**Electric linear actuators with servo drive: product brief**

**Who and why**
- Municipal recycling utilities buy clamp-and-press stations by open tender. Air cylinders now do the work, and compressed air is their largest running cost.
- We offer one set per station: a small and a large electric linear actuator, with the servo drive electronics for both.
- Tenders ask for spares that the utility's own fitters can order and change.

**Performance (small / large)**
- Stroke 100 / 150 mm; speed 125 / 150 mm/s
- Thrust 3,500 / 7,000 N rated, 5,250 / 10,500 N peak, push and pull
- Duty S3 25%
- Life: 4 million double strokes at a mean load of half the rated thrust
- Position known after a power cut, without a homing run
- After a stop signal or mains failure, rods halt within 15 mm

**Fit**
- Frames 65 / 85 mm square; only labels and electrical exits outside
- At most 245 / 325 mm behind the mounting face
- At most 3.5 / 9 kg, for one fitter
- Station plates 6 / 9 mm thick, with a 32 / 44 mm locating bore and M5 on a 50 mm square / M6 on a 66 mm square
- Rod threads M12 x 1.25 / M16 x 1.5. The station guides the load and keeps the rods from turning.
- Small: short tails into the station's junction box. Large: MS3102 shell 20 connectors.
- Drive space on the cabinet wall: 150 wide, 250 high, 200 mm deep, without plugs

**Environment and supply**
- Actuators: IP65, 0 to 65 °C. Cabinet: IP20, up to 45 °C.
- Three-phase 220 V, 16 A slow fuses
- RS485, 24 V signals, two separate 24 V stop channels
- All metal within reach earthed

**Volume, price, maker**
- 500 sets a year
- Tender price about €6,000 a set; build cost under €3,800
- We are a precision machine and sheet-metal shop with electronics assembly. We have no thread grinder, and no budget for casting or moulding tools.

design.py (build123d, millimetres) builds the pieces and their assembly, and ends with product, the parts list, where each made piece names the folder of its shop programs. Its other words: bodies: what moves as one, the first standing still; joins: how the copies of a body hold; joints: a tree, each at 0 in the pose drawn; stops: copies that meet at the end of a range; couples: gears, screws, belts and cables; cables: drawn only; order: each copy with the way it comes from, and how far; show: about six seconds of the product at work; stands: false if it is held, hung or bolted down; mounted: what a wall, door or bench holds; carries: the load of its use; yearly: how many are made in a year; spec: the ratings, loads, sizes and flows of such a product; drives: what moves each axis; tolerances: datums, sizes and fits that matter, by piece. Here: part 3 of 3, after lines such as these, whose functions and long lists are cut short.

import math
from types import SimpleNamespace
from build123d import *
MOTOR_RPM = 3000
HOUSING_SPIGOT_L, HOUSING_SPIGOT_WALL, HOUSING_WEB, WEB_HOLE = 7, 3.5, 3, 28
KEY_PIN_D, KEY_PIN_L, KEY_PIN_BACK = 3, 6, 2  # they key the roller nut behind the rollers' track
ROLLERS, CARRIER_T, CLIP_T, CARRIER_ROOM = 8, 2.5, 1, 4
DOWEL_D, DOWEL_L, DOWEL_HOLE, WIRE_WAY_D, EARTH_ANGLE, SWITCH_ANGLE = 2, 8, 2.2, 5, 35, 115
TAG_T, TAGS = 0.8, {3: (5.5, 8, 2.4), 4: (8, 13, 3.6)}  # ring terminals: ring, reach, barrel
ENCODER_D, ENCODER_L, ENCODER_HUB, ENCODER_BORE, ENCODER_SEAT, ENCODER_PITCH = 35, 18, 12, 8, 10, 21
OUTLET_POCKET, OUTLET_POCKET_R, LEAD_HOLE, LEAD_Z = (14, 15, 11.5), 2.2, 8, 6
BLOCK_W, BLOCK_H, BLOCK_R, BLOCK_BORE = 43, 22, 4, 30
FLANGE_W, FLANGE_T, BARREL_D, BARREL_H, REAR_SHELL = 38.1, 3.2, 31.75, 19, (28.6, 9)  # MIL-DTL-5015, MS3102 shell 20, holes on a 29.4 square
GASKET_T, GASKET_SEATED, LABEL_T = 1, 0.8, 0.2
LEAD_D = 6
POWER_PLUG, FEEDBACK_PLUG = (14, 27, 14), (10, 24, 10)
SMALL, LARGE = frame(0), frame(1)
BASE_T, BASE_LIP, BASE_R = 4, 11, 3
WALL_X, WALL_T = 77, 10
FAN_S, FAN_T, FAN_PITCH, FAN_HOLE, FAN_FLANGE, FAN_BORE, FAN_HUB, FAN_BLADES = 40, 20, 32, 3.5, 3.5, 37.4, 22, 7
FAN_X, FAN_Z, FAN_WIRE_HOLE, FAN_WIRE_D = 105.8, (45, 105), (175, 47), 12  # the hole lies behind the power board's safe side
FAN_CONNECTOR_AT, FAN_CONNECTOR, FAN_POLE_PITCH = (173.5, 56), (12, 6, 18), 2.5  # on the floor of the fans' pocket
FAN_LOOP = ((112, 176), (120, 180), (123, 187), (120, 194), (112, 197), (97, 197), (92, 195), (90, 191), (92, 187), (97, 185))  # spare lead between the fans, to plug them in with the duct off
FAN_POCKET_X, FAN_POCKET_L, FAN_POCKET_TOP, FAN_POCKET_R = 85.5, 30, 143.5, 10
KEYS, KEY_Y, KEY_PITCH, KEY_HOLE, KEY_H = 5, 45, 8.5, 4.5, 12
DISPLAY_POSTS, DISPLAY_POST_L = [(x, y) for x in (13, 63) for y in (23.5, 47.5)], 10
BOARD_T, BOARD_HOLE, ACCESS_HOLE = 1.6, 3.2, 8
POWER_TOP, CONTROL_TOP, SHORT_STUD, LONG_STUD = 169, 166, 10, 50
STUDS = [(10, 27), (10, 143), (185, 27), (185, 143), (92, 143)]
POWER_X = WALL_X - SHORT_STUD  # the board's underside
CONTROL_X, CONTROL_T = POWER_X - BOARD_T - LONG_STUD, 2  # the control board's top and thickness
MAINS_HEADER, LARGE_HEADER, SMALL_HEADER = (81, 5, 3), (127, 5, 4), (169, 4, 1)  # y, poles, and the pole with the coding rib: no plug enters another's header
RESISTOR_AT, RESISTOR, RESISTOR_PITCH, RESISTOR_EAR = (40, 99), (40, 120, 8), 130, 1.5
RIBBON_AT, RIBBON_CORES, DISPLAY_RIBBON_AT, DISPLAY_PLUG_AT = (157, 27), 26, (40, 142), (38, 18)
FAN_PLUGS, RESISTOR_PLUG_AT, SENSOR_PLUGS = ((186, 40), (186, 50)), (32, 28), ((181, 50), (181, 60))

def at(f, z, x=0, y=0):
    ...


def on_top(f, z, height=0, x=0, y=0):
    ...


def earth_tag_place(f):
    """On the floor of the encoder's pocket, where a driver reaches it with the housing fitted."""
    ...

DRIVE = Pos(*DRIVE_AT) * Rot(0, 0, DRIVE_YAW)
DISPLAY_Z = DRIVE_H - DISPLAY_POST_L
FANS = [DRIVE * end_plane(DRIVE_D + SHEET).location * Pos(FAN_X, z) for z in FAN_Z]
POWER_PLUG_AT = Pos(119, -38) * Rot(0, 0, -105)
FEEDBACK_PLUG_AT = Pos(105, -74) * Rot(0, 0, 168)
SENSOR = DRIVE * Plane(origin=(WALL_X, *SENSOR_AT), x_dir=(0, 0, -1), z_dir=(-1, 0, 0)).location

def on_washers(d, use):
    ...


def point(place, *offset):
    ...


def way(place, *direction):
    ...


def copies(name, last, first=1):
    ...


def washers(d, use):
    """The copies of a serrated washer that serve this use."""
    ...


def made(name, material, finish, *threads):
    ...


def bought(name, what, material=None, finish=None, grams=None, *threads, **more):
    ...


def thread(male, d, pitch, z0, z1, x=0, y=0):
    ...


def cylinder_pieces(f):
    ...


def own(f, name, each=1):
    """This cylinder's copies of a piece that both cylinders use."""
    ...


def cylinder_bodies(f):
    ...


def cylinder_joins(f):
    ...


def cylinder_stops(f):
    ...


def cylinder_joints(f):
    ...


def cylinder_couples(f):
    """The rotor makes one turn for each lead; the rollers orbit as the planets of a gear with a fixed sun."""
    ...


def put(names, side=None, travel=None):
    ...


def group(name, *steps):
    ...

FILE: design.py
def cylinder_order(f):
    n, place = f.name, at(f, 0)
    front, rear, top, long = way(place, 0, 0, -1), way(place, 0, 0, 1), [0, 0, 1], 2 * f.body_l
    bearing = lambda k, kind="thrust": [f"{n} {kind} bearing {part}-{k}" for part in ("outer ring", "balls", "inner ring")]
    pins, earth_washer = own(f, "Key pin", 2), washers(3, "motors")[f is LARGE]
    if f is SMALL:
        blocks = [put(copies("Outlet gasket", 2), top, 10)]
        for k in (1, 2):
            blocks += [group(f"outlet {k}", put(f"Outlet block-{k}"), put(f"Lead grommet-{k}", front, 10), put(f"Lead tie-{k}", [0, 0, -1], 15), {**put(f"Lead potting-{k}"), "in_place": "poured"}),
                       put(f"@outlet {k}", top, 20)]
        blocks += [put(copies("Outlet lock washer", 4), top, 10), put(copies("Outlet screw, thread lock", 4), top, 20)]
    else:
        blocks = [put(copies("Connector gasket", 2), top, 10), put(copies("Connector block", 2), top, 10), put(copies("Connector gasket", 4, 3), top, 10),
                  put(["Power receptacle-1", "Feedback receptacle-1"], top, 20), put(washers(3, "receptacles"), top, 10), put(copies("Receptacle screw, thread lock", 8), top, 35)]
    return [
        group(f"{n} rod with screw", put(f"{n} push rod-1"), put(f"{n} stop ring-1", rear, 60),
              put([f"{n} screw spindle-1", f"{n} roller nut-1", *copies(f"{n} roller", ROLLERS), *copies(f"{n} carrier ring", 2), *copies(f"{n} circlip", 2)], rear, long),
              put(f"{n} rod nut-1", rear, f.stroke)),
        group(f"{n} lock nut with buffer", put(f"{n} lock nut-1"), put(f"{n} buffer-1", rear, 35), put(f"{n} thrust washer-1", rear, 20)),
        group(f"{n} plug with buffer", put(f"{n} rotor plug-1"), put(f"{n} buffer-2", front, 20), put(f"{n} thrust washer-2", front, 10)),
        group(f"{n} rotor", put(f"{n} rotor tube-1"), put(f"{n} magnet rotor-1", rear, f.body_l), put(bearing(2), front, 60), put(bearing(1), front, 40),
              put(f"@{n} lock nut with buffer", front, 20), put(f"@{n} rod with screw", rear, 2 * long), put(pins[0], way(place, 1, 0, 0), 10), put(pins[1], way(place, -1, 0, 0), 10),
              put(f"@{n} plug with buffer", rear, 30), put(bearing(1, "rear"), rear, 35)),
        group(f"{n} front end", put(f"{n} front cap-1"), put(f"{n} guide bush-1", rear, 45), put(f"{n} wiper seal-1", front, 10), put(f"{n} front O-ring-1", rear, 10)),
        group(f"{n} rear end", put(f"{n} rear housing-1"), put(own(f, "Dowel"), front, 15), put(f"{n} wave washer-1", front, 35), put(f"{n} rear O-ring-1", front, 10)),
        group(f"{n} encoder", put([*own(f, "Encoder"), *own(f, "Encoder hub")]), put(own(f, "Encoder spring plate"), front, 10), put(own(f, "Encoder screw, thread lock", 2), front, 10)),
        group(f"{n} cover", put(f"{n} encoder cover-1"), put(f"{n} cover O-ring-1", front, 10)),
        group(f"{n} cylinder", put(f"{n} body-1"), put([f"{n} stator-1", f"{n} windings-1"], rear, f.body_l), put(own(f, "Thermal switch"), rear, 50),
              put(f"@{n} rotor", front, long), put(f"{n} ring nut-1", front, f.body_l), put(f"@{n} rear end", rear, 50), put(copies(f"{n} tie rod", 4), front, long), put(f"@{n} front end", front, f.body_l),
              put(copies(f"{n} cap nut", 4), front, 25), put(copies(f"{n} tie rod nut", 4), front, 20),
              put(own(f, "Earth tag"), rear, 25), put(earth_washer, rear, 25), put(own(f, "Motor earth screw"), rear, 30), put(f"@{n} encoder", rear, 35), put(own(f, "Hub screw, thread lock"), rear, 30),
              put(own(f, "Spring plate screw, thread lock", 2), rear, 35), put(f"@{n} cover", rear, 15), put(own(f, "Encoder cover screw", 4), rear, 15),
              put(own(f, "Wire bush", 2), top, 10), *blocks, put([f"{n} rating label-1", f"{n} serial label-1"], top, 10)),
    ]


def drive_order():
    left, front, rear, top, below = way(DRIVE, -1, 0, 0), way(DRIVE, 0, -1, 0), way(DRIVE, 0, 1, 0), [0, 0, 1], [0, 0, -1]
    right = way(DRIVE, 1, 0, 0)
    return [
        group("power stage", put("Power board-1"), put([*copies("Inverter module", 2), *copies("Rectifier bridge", 2)], right, 20),
              put([*copies("Bus capacitor", 2), "Mains header-1", "Large motor header-1", "Small motor header-1"], left, 20)),
        group("controller", put("Control board-1"), put([*copies("Encoder socket", 2), "Control socket-1", "Service socket-1"], right, 20),
              *[put([f"RJ45 jack shield-{k}", f"RJ45 jack insert-{k}"], right, 20) for k in (1, 2)]),
        group("display", put("Display board-1"), put(["LED display-1", *copies("Key switch", KEYS)], top, 20)),
        group("panel", put("Grey panel-1"), put(copies("Display standoff", 4), top, 15), put(copies("Clinch nut", 2), right, 4), put("Clinch nut-3", front, 5), put("Keypad foil-1", top, 5),
              put("Display window-1", below, 10), put("@display", below, 30), put(copies("Display board screw", 4), below, 15)),
        group("fans", put("Fan duct-1"), *[put([f"Fan frame-{k}", f"Fan rotor-{k}"], front, 45) for k in (1, 2)],
              put([f"Fan nut-{k}" for k in (1, 2, 5, 6)], below, 8), put([f"Fan nut-{k}" for k in (3, 4, 7, 8)], top, 8), put(copies("Fan screw, thread lock", 8), rear, 15)),
        group("drive", put("Heat sink-1"), put("Mounting plate-1", below, 10), put(copies("Mounting plate screw", 3), below, 15),
              *[put(name, side, 12) for k, (side, screw) in enumerate(((top, "plate"), (left, "wall"))) for name in (washers(4, "strap")[k], f"Strap tag-{k + 1}", f"Strap {screw} screw-1")],
              put("Brake resistor-1", left, 70), put(washers(3, "resistor"), top, 10), put(copies("Resistor screw", 2), top, 10), put(washers(4, "terminals"), top, 10), put(copies("Earth screw", 2), top, 10),
              put("Heat sink sensor-1", left, 10), put("Sensor screw-1", left, 10), put("Fan wire bush-1", left, 10), put("Fan connector-1", right, 45),
              put(copies("Short stud", len(STUDS)), left, 15), put("@power stage", left, 80),
              put([*copies("Module screw", 4), *copies("Bridge screw", 2)], left, 70), put(copies("Long stud", len(STUDS)), left, 15), put("@controller", left, 40), put(copies("Control board screw", len(STUDS)), left, 15),
              put("@panel", top, 30), put("Red cover-1", left, 90), put(washers(4, "front"), front, 10), put(copies("Front cover screw", 2), front, 15),
              put(washers(3, "panel")[:2], left, 10), put(copies("Panel screw", 2), left, 10), put(washers(3, "panel")[2], rear, 10), put("Panel screw-3", rear, 10),
              put("@fans", rear, 65), put(washers(4, "rear"), rear, 10), put(copies("Rear cover screw", 2), rear, 15)),
    ]


def cable(d, finish, place, *points):
    """points: (x, y, z) in the place's coordinates, each with a direction after it where that matters."""
    through = []
    for p in points:
        through.append(["frame", point(place, *p[:3]), *([way(place, *p[3:])] if p[3:] else [])])
    return {"d": d, "finish": finish, "through": through}


def cylinder_cables(f):
    place, top = at(f, 0), f.side / 2
    ring, end = (f.stator_id + f.winding_od) / 4 + 0.4, f.stack_z + f.stack_l + f.winding_l
    power, feedback = (z + f.wire_hole_back for z in f.block_z)
    if f is SMALL:  # the wires turn forward into the leads
        ends = [lambda x, z=z: [(x, top + 1, z + 1, 0, 1, 0), (x, top + GASKET_SEATED + LEAD_Z, z - 1.5, 0, 0, -1)] for z in f.block_z]
    else:  # they rise to the receptacles
        ends = [lambda x, z=z: [(x, top + 2, z + f.wire_hole_back, 0, 1, 0), (x, top + BLOCK_H - REAR_SHELL[1], z + f.wire_hole_back - 2, 0, 1, 0)] for z in f.block_z]
    wire, wall, switch = 1.2 if f is SMALL else 1.6, f.stator_od / 2 - HOUSING_SPIGOT_WALL - 1.5, math.radians(SWITCH_ANGLE)
    tag = place.inverse() * earth_tag_place(f) * Pos(TAGS[3][1], 0, TAGS[3][2] / 2)
    # Earth and thermal wires run straight along the top of the bore; they are fed through the wire way as the rear housing goes on, and drawn taut from behind.
    wire_way = lambda x, y: [(x, f.service_r + y, f.floor_z - 2, 0, 0, 1), (x, f.service_r + y, f.pocket_z, 0, 0, 1)]
    return [
        *[cable(wire, colour, place, (x * wire, ring, end, 0, 0, 1), (x * wire, top - 5, power, 0, 1, 0), *ends[0](x * wire)) for x, colour in ((-1.6, "red plastic"), (-0.5, "white plastic"), (0.6, "black plastic"))],
        cable(wire, "#7aa821 plastic", place, *[(*p[:3], *(-v for v in p[3:])) for p in ends[0](1.7 * wire)[::-1]], (1.7 * wire, top - 3, power, 0, -1, 0), (1.7 * wire, wall, power + 6, 0, 0, 1),
              *wire_way(1.1, 0), (5.5, f.service_r + 1.5, f.pocket_z + 4.5), (*point(tag), *way(tag, -1, 0, 0))),
        *[cable(1, "blue plastic", place, (ring * math.cos(switch) + k, ring * math.sin(switch), end + 6, 0, 0, 1), (k - 4, wall - 1, f.housing_z - HOUSING_SPIGOT_L), *wire_way(-1.1, k),
                (k - 1.3, top - 4, feedback, 0, 1, 0), *ends[1](k - 1.3)) for k in (-0.55, 0.55)],
        cable(2, "grey plastic", place, (1.2, ENCODER_D / 2 - 2.5, f.pocket_z + ENCODER_L / 2, 0, 1, 0), (1.2, top - 4, feedback, 0, 1, 0), *ends[1](1.2)),
    ]


def leads():
    start = lambda k: (*point(on_top(SMALL, SMALL.block_z[k], GASKET_SEATED + LEAD_Z, 0, 1.5)), 0, -1, 0)
    end = lambda place, size: (*point(place, 0, 0, size[2] / 2), *way(place, 0, 1, 0))
    return [
        cable(LEAD_D, "black rubber", Pos(), start(0), (-2, 116, 71.8, 0, -1, 0), (12, 70, 70), (36, 44, 66), (65, 26, 34), (88, 6, 11), (104, -26, 4), end(POWER_PLUG_AT, POWER_PLUG)),
        cable(LEAD_D, "black rubber", Pos(), start(1), (-2, 182, 71.8, 0, -1, 0), (-3, 146, 82.5), (-1, 122, 83), (4, 94, 79), (21, 66, 75), (49, 50, 63), (73, 44, 40), (94, 12, 18), (105, -30, 12), end(FEEDBACK_PLUG_AT, FEEDBACK_PLUG)),
    ]


def drive_cables():
    power, control = POWER_X - BOARD_T - 9, CONTROL_X + 9  # the tops of their plugs
    cores = lambda count: [(k - (count - 1) / 2) * 1.27 for k in range(count)]
    (hole_y, hole_z), (socket_y, socket_z), (x, y) = FAN_WIRE_HOLE, FAN_CONNECTOR_AT, RESISTOR_AT
    fan_wires = [(FAN_POCKET_X + FAN_CONNECTOR[0] / 2 + (1.5 - k) * FAN_POLE_PITCH, cores(4)[k], k // 2, ("red plastic", "black plastic")[k % 2]) for k in range(4)]
    barrel = lambda place, d, way: (*point(DRIVE.inverse() * place, TAGS[d][1], 0, TAGS[d][2] / 2), *way)
    return [
        *[cable(1.2, "grey plastic", DRIVE * Pos(0, k, 0), (power, *RIBBON_AT, -1, 0, 0), ((power + control) / 2, RIBBON_AT[0], RIBBON_AT[1] + 8), (control, *RIBBON_AT, -1, 0, 0)) for k in cores(RIBBON_CORES)],
        *[cable(1.2, "grey plastic", DRIVE * Pos(0, k, 0), (control, *DISPLAY_RIBBON_AT, 1, 0, 0), (34, 29, 142.5), (*DISPLAY_PLUG_AT, DISPLAY_Z - BOARD_T - 9, 0, 0, 1)) for k in cores(6)],
        *[cable(2.2, "white plastic", DRIVE, (x - 10 + k, y - RESISTOR[1] / 2, BASE_T + 5, 0, -1, 0), (x - 9 + k, 29 + k, 15), (x - 3 + k / 2, 30 + 1.5 * k, 25.5),
                (power - 6, RESISTOR_PLUG_AT[0] + 1.5 * k, RESISTOR_PLUG_AT[1], 1, 0, 0)) for k in (-2.5, 2.5)],
        *[cable(1, "blue plastic", DRIVE * Pos(0, 0, k), (x - 10, y + RESISTOR[1] / 2, BASE_T + 5, 0, 1, 0), (x - 10, 176, 16), (control + 7, 179, 38), (control, *SENSOR_PLUGS[0], -1, 0, 0)) for k in cores(2)],
        *[cable(1, "black plastic", DRIVE * Pos(0, k, 0), barrel(SENSOR, 3, (0, 0, -1)), (WALL_X - 3, 163, 22), (POWER_X - 3, 173, 15), (x + 2, 178, 22), (control + 12, 180, 48),
                (control, *SENSOR_PLUGS[1], -1, 0, 0)) for k in cores(2)],
        cable(3.4, "#7aa821 plastic", DRIVE, *[barrel(place, 4, way) for place, way in zip(on_washers(4, "strap"), ((1, 0, 0), (0, 1, 0)))]),
        *[cable(1.2, colour, DRIVE, (pole, socket_y, socket_z + FAN_CONNECTOR[2], 0, 0, 1), (pole + 5, 174, 80.5 + k), *[(*place, sum(FAN_Z) / 2 + k) for place in FAN_LOOP],
                (FAN_X - abs(k), 188, FAN_Z[fan] + (0.5 - fan) * FAN_S, 0, 0, 2 * fan - 1)) for pole, k, fan, colour in fan_wires],
        *[cable(1.2, colour, DRIVE, (pole, socket_y, socket_z, 0, 0, -1), (FAN_POCKET_X - 2, hole_y, hole_z + k, -1, 0, 0), (WALL_X - 1, hole_y, hole_z + k, -1, 0, 0), (POWER_X + 4.5, 185, hole_z + k),
                (POWER_X - 1, 195, hole_z + k), (power - 7, 193, FAN_PLUGS[fan][1] + k), (power, FAN_PLUGS[fan][0], FAN_PLUGS[fan][1] + k, 1, 0, 0)) for pole, k, fan, colour in fan_wires],
    ]


BLACK, NATURAL, GREY = "#1a1b1b anodised", "#a3a39e anodised", "#a3a39e paint"
ENCODER = "multi-turn absolute encoder 35 mm, 17 + 16 bit, no battery, RS485, 5 V, blind hollow shaft 8"
FAN = "axial fan 40 x 40 x 20, 12 V, 1 W, 15 m3/h"
JACK = "shielded RJ45 jack, side entry"
header = lambda poles, coded: f"pluggable power header GMSTBA 2,5 HC, 7.62 mm, {poles} poles, 630 V, 16 A, coded at pole {coded}"
stud = lambda length, male: (f"brass board stud, M3 male and female, {length} long", "brass", "brass", round(0.22 * length, 1), thread(True, 3, 0.5, 0, -male), thread(False, 3, 0.5, length, length - 6))

product = {
    "name": "Electric linear actuators with roller screws, 65 and 85 frame, and their servo drive",
    "yearly": 500,
    "pieces": {
        **cylinder_pieces(SMALL),
        **cylinder_pieces(LARGE),
        **made("Encoder spring plate", "stainless spring steel 301", "stainless steel"),
        **made("Outlet block", "aluminium 6061-T6", BLACK),
        **made("Outlet gasket", "rubber NBR", "black rubber"),
        **made("Connector block", "aluminium 6061-T6", BLACK),
        **made("Connector gasket", "rubber NBR", "black rubber"),
        **bought("Encoder", ENCODER, "aluminium and plastic", "#c9b428 plastic", 28, *[thread(False, 2.5, 0.45, 0, 5, 0, y * ENCODER_PITCH / 2) for y in (-1, 1)]),
        **bought("Encoder hub", ENCODER, "stainless steel", "steel", 7),
        **bought("Thermal switch", "bimetal thermal switch 130 C, normally closed, 250 V, reinforced insulation 4 kV on cap and leads", "steel in a double insulating cap", "white plastic", 1),
        **bought("Earth tag", "ring terminal 1 mm2, M3", "tinned copper", "tin", 0.3),
        **bought("Lead grommet", "rubber sleeve grommet for an 8 mm hole, 6 mm cable", "rubber NBR", "black rubber", 0.4),
        **bought("Lead tie", "cable tie 2.5 x 100, nylon, 80 N", "PA66", "white plastic", 0.3, flexible=True),
        **bought("Lead potting", "epoxy potting resin, 130 C", "epoxy", "black plastic", 1),
        **bought("Wire bush", "nylon insulating bush for an 8 mm hole, 5 long", "PA6", "white plastic", 0.1),
        **bought("Fan wire bush", "nylon insulating bush for a 12 mm hole, 8.5 long", "PA6", "white plastic", 0.3),
        **bought("Power plug", "wire plug 6.35 mm, 4 poles, 600 V, 15 A", "PA6", "#dcd8c8 plastic", 5),
        **bought("Feedback plug", "wire plug 3 mm, 6 poles, 250 V, 5 A", "PA6", "#dcd8c8 plastic", 3),
        **bought("Power receptacle", "sealed flange receptacle MS3102, 20-4P, 4 pins, 500 V, 23 A", "aluminium", "#232625 paint", 42),
        **bought("Feedback receptacle", "sealed flange receptacle MS3102, 20-15P, 7 pins, 500 V, 23 A", "aluminium", "#232625 paint", 40),
        **bought("Dowel", f"ISO2338 {DOWEL_D}x{DOWEL_L}"),
        **bought("Key pin", f"ISO2338 {KEY_PIN_D}x{KEY_PIN_L}"),
        **bought("Outlet lock washer", "serrated safety washer for cap screws M2.5, 2.7 x 4.8 x 0.5", "spring steel", "blackened steel", 0.05),
        **bought("Outlet screw, thread lock", "ISO4762 M2.5x12", finish="blackened steel"),
        **bought("Receptacle screw, thread lock", "ISO7045 M3x30"),
        **bought("Motor earth screw", "ISO7045 M3x6"),
        **bought("Encoder screw, thread lock", "ISO7045 M2.5x4"),
        **bought("Spring plate screw, thread lock", "ISO7045 M3x5"),
        **bought("Hub screw, thread lock", "ISO4762 M3x8"),
        **bought("Encoder cover screw", "ISO4762 M3x10"),
        **made("Heat sink", "aluminium 6063-T6", NATURAL),
        **made("Mounting plate", "aluminium 5052-H32", NATURAL),
        **made("Red cover", "steel DC01", "#861a28 paint"),
        **made("Grey panel", "steel DC01", GREY),
        **made("Fan duct", "steel DC01", GREY),
        **made("Keypad foil", "PC", "#3c3a38 plastic"),
        **made("Display window", "acrylic", "#8f8d88 plastic"),
        **made("Power board", "FR4", "green"),
        **made("Control board", "FR4", "green"),
        **made("Display board", "FR4", "green"),

        # Modules and bridges are soldered to height in a jig, and lie on thermal grease
        **bought("Inverter module", "intelligent power module STGIPS20K60, 600 V, 18 A", "epoxy on a ceramic base", "black plastic", 14),
        **bought("Rectifier bridge", "bridge rectifier GBPC2508W, 800 V, 25 A", "epoxy on an aluminium base", "black plastic", 16),
        **bought("Bus capacitor", "snap-in electrolytic capacitor 560 uF, 400 V, 105 C, 35 x 30, ripple 4 A at 60 C", "aluminium", "#20242c plastic", 42),
        **bought("Mains header", header(*MAINS_HEADER[1:]), "PA6 V0", "#a59a70 plastic", 7),
        **bought("Large motor header", header(*LARGE_HEADER[1:]), "PA6 V0", "#d0601a plastic", 7),
        **bought("Small motor header", header(*SMALL_HEADER[1:]), "PA6 V0", "black plastic", 6),
        **bought("Encoder socket", "D-sub socket DE-9, right angle", "PBT and steel", "black plastic", 9),
        **bought("Control socket", "D-sub socket DB-25, right angle", "PBT and steel", "black plastic", 16),
        **bought("RJ45 jack shield", JACK, "tinned brass", "nickel", 2),
        **bought("RJ45 jack insert", JACK, "PBT", "black plastic", 2),
        **bought("Service socket", "mini-DIN socket, 6 poles, right angle", "PBT", "#1e2a2e plastic", 4),
        **bought("LED display", "LED display LTC-4627JR, four digits, 10 mm", "epoxy", "grey plastic", 4),
        **bought("Key switch", "tactile switch 6 x 6 x 12, 12 V, 50 mA", "PA6", "#8f8d88 plastic", 0.4),
        **bought("Brake resistor", "flat aluminium-housed brake resistor 47 ohm, 100 W, with thermal switch 150 C and thermal fuse for 450 V DC", "aluminium", "aluminium", 100),
        **bought("Heat sink sensor", "NTC thermistor 10k on an M3 ring lug", "tinned copper and epoxy", "tin", 0.3),
        **bought("Strap tag", "ring terminal 2.5 mm2, M4", "tinned copper", "tin", 1),
        **bought("Fan connector", "wire-to-wire socket and plug 2.5 mm, 4 poles, keyed, 250 V, 3 A", "PA66", "black plastic", 1.5),
        **bought("Fan frame", FAN, "PBT-GF30", "black plastic", 16),
        **bought("Fan rotor", FAN, "PBT-GF30", "dark grey plastic", 11),
        **bought("Short stud", *stud(SHORT_STUD, 5)),
        **bought("Long stud", *stud(LONG_STUD, 6)),
        **bought("Display standoff", f"STANDOFF M3x{DISPLAY_POST_L}"),
        **bought("Clinch nut", "CLINCH M3"),
        **bought("Control board screw", "ISO7045 M3x6"),
        **bought("Display board screw", "ISO7045 M3x6"),
        **bought("Panel screw", "ISO7045 M3x6"),
        **bought("Module screw", "ISO4762 M3x10"),
        **bought("Bridge screw", "ISO4762 M4x12"),
        **bought("Front cover screw", "ISO7045 M4x8"),
        **bought("Rear cover screw", "ISO7045 M4x8"),
        **bought("Fan screw, thread lock", "ISO7045 M3x8"),
        **bought("Fan nut", "ISO4032 M3"),
        **bought("Lock washer M3", "serrated lock washer M3, DIN 6798 A", "spring steel", "zinc steel", 0.1),
        **bought("Lock washer M4", "serrated lock washer M4, DIN 6798 A", "spring steel", "zinc steel", 0.2),
        **bought("Mounting plate screw", "ISO10642 M4x12"),
        **bought("Resistor screw", "ISO7045 M3x6"),
        **bought("Sensor screw", "ISO7045 M3x6"),
        **bought("Strap plate screw", "ISO7045 M4x5"),
        **bought("Strap wall screw", "ISO7045 M4x8"),
        **bought("Earth screw", "ISO7045 M4x5"),
    },
    "bodies": {"frame": [], **cylinder_bodies(SMALL), **cylinder_bodies(LARGE), "lower fan": ["Fan rotor-1"], "upper fan": ["Fan rotor-2"]},
    "joins": [
        *cylinder_joins(SMALL),
        *cylinder_joins(LARGE),
        *[[f"Lead potting-{k}", f"Outlet block-{k}", "glue"] for k in (1, 2)],
        *[[name, "Power board-1", "solder"] for name in (*copies("Inverter module", 2), *copies("Rectifier bridge", 2), *copies("Bus capacitor", 2), "Mains header-1", "Large motor header-1", "Small motor header-1")],
        *[[name, "Power board-1", "glue"] for name in copies("Bus capacitor", 2)],  # a bead of silicone against shaking
        *[[name, "Control board-1", "solder"] for name in (*copies("Encoder socket", 2), "Control socket-1", "Service socket-1", *copies("RJ45 jack shield", 2))],
        *[[name, "Display board-1", "solder"] for name in ("LED display-1", *copies("Key switch", KEYS))],
        *[[name, "Grey panel-1", "press"] for name in (*copies("Display standoff", 4), *copies("Clinch nut", 3))],
        ["Fan wire bush-1", "Heat sink-1", "glue"],
        ["Fan connector-1", "Heat sink-1", "glue"],
        ["Keypad foil-1", "Grey panel-1", "glue"],
        ["Display window-1", "Keypad foil-1", "glue"],
    ],
    "joints": [
        *cylinder_joints(SMALL),
        *cylinder_joints(LARGE),
        *[{"name": name, "type": "hinge", "on": "frame", "moves": name, "at": point(place), "axis": way(place, 0, 0, 1)} for name, place in zip(("lower fan", "upper fan"), FANS)],
    ],
    "stops": [*cylinder_stops(SMALL), *cylinder_stops(LARGE)],
    "couples": [*cylinder_couples(SMALL), *cylinder_couples(LARGE)],
    "drives": [{"joint": f"{f.name.lower()} stroke", "by": [f"{f.name} stator-1", f"{f.name} magnet rotor-1"], "rated": f.rated_n, "peak": f.peak_n, "speed": f.lead * MOTOR_RPM / 60, "brake": False} for f in (SMALL, LARGE)],
    # The payload is the rated thrust, along the rod. Rated thrust at full speed is intermittent duty: S3 25%, bolted to the machine's flange; the thermal switch and the drive's I2t limit guard it.
    # The thrust pairs last 150 and 200 km of stroke at rated thrust, and 1200 and 1600 km at a mean load of half that.
    "carries": [{"on": [f"{f.name} push rod-1"], "newtons": f.rated_n, "way": way(at(f, 0), 0, 0, 1)} for f in (SMALL, LARGE)],
    # Rails: 3 x 220 V at the mains header (16 A), through T16A fuses, two bridges and the precharge relay to the 311 V bus, 8 A.
    #   With both axes at rated power the lines carry 11 A rms and each capacitor 5.5 A of ripple; over the duty that is 5.5 A and 2.8 A.
    #   From the bus: isolated 12 V, 0.85 A for the fans and the control board, which makes 5 V and 3.3 V. From the 12 V: isolated 15 V, 0.17 A for gate drives and three relays, and from that 3.3 V for optocouplers and converter.
    # Large motor, 6.4 A rated, 12.8 A peak: inverter module 1 (18 A), orange header (16 A), the machine's cable, power receptacle (23 A), three phases and earth.
    # Small motor, 3.2 A rated, 6.4 A peak: inverter module 2 (18 A), black header (16 A), the machine's cable, power plug (15 A), power lead.
    # Encoders (5 V, RS485) and thermal switches: feedback receptacle or feedback plug, the machine's cable, one DE-9 socket each.
    #   Each encoder counts turns without power, so no axis homes; it also stores its motor's type, and the drive won't start with the two crossed.
    # Stop button: the machine's two 24 V channels enter at the DB-25 socket; each blocks all gate signals in a buffer of its own.
    #   That, or a mains failure, drops a relay for each motor, which brakes it through two resistors within 10 mm. Neither cylinder has a holding brake.
    # Earth: mains header, power board, stud, heat sink; from there a 2.5 mm2 strap to the mounting plate, and serrated washers to covers and brake resistor; the controller's ground is tied to it.
    #   Each cylinder by its power cable's fourth core, to a screw in the rear housing; its blocks and receptacles by serrated washers.
    # Fans: 12 V, 0.1 A each from the power board, by a connector in their pocket. Brake resistor: chopper on the power board, 8 A in pulses, 75 W mean when both axes lower their loads.
    # The resistor's thermal switch and the heat sink sensor plug into the control board. Flat cables: power to control board, control to display board.
    "cables": [*leads(), *cylinder_cables(SMALL), *cylinder_cables(LARGE), *drive_cables()],
    "order": [
        *cylinder_order(SMALL),
        *cylinder_order(LARGE),
        *drive_order(),
        put("@Small cylinder"),
        put("@Large cylinder", [0, 0, 1], 150),
        put("@drive", [0, 0, 1], 200),
        put(["Power plug-1", "Feedback plug-1"], [0, 0, 1], 30),
    ],
    "show": [
        {"move": {"small stroke": SMALL.stroke, "large stroke": -LARGE.drawn_out}, "seconds": 1.5},
        {"move": {"small stroke": 0, "large stroke": LARGE.stroke - LARGE.drawn_out}, "seconds": 1.8},
        {"move": {"small stroke": SMALL.stroke / 2, "large stroke": -LARGE.drawn_out}, "seconds": 1.8},
        {"move": {"small stroke": 0, "large stroke": 0}, "seconds": 1},
    ],
    # The stators' shrink seats are finish bored and gauged.
    "tolerances": {f"{f.name} body": {"features": [{"at": [f.stator_seat / 2, 0, f.stack_z - f.cap_l + f.stack_l / 2], "size": "JS7"}]} for f in (SMALL, LARGE)},
    # In use each cylinder is bolted to its machine by the tie rods' outer nuts, and the drive to a cabinet's wall.
    "stands": False,
    "mounted": ["Small front cap-1", "Large front cap-1", "Mounting plate-1"],
    "spec": {
        "grams": 2700 + 7500 + 4300,  # the drive's 4300 g are an estimate
        "volts": 220,
        "watts": 2050,  # at the shafts of both motors
        "rpm": MOTOR_RPM,
        "celsius": [0, 65],  # the cylinders, which are IP65; the drive is IP20 and stands in a cabinet at 45 at most
        "loads": [{"on": f"{f.name} push rod-1", "newtons": f.peak_n, "way": way(at(f, 0), 0, 0, 1), "at": point(at(f, f.shoulder_z - f.rod_l - f.flats_l - f.end_l))} for f in (SMALL, LARGE)],
        "mates": [[f"{f.name} push rod-1", f"M{f.end_d}x{f.end_pitch}"] for f in (SMALL, LARGE)],
    },
}
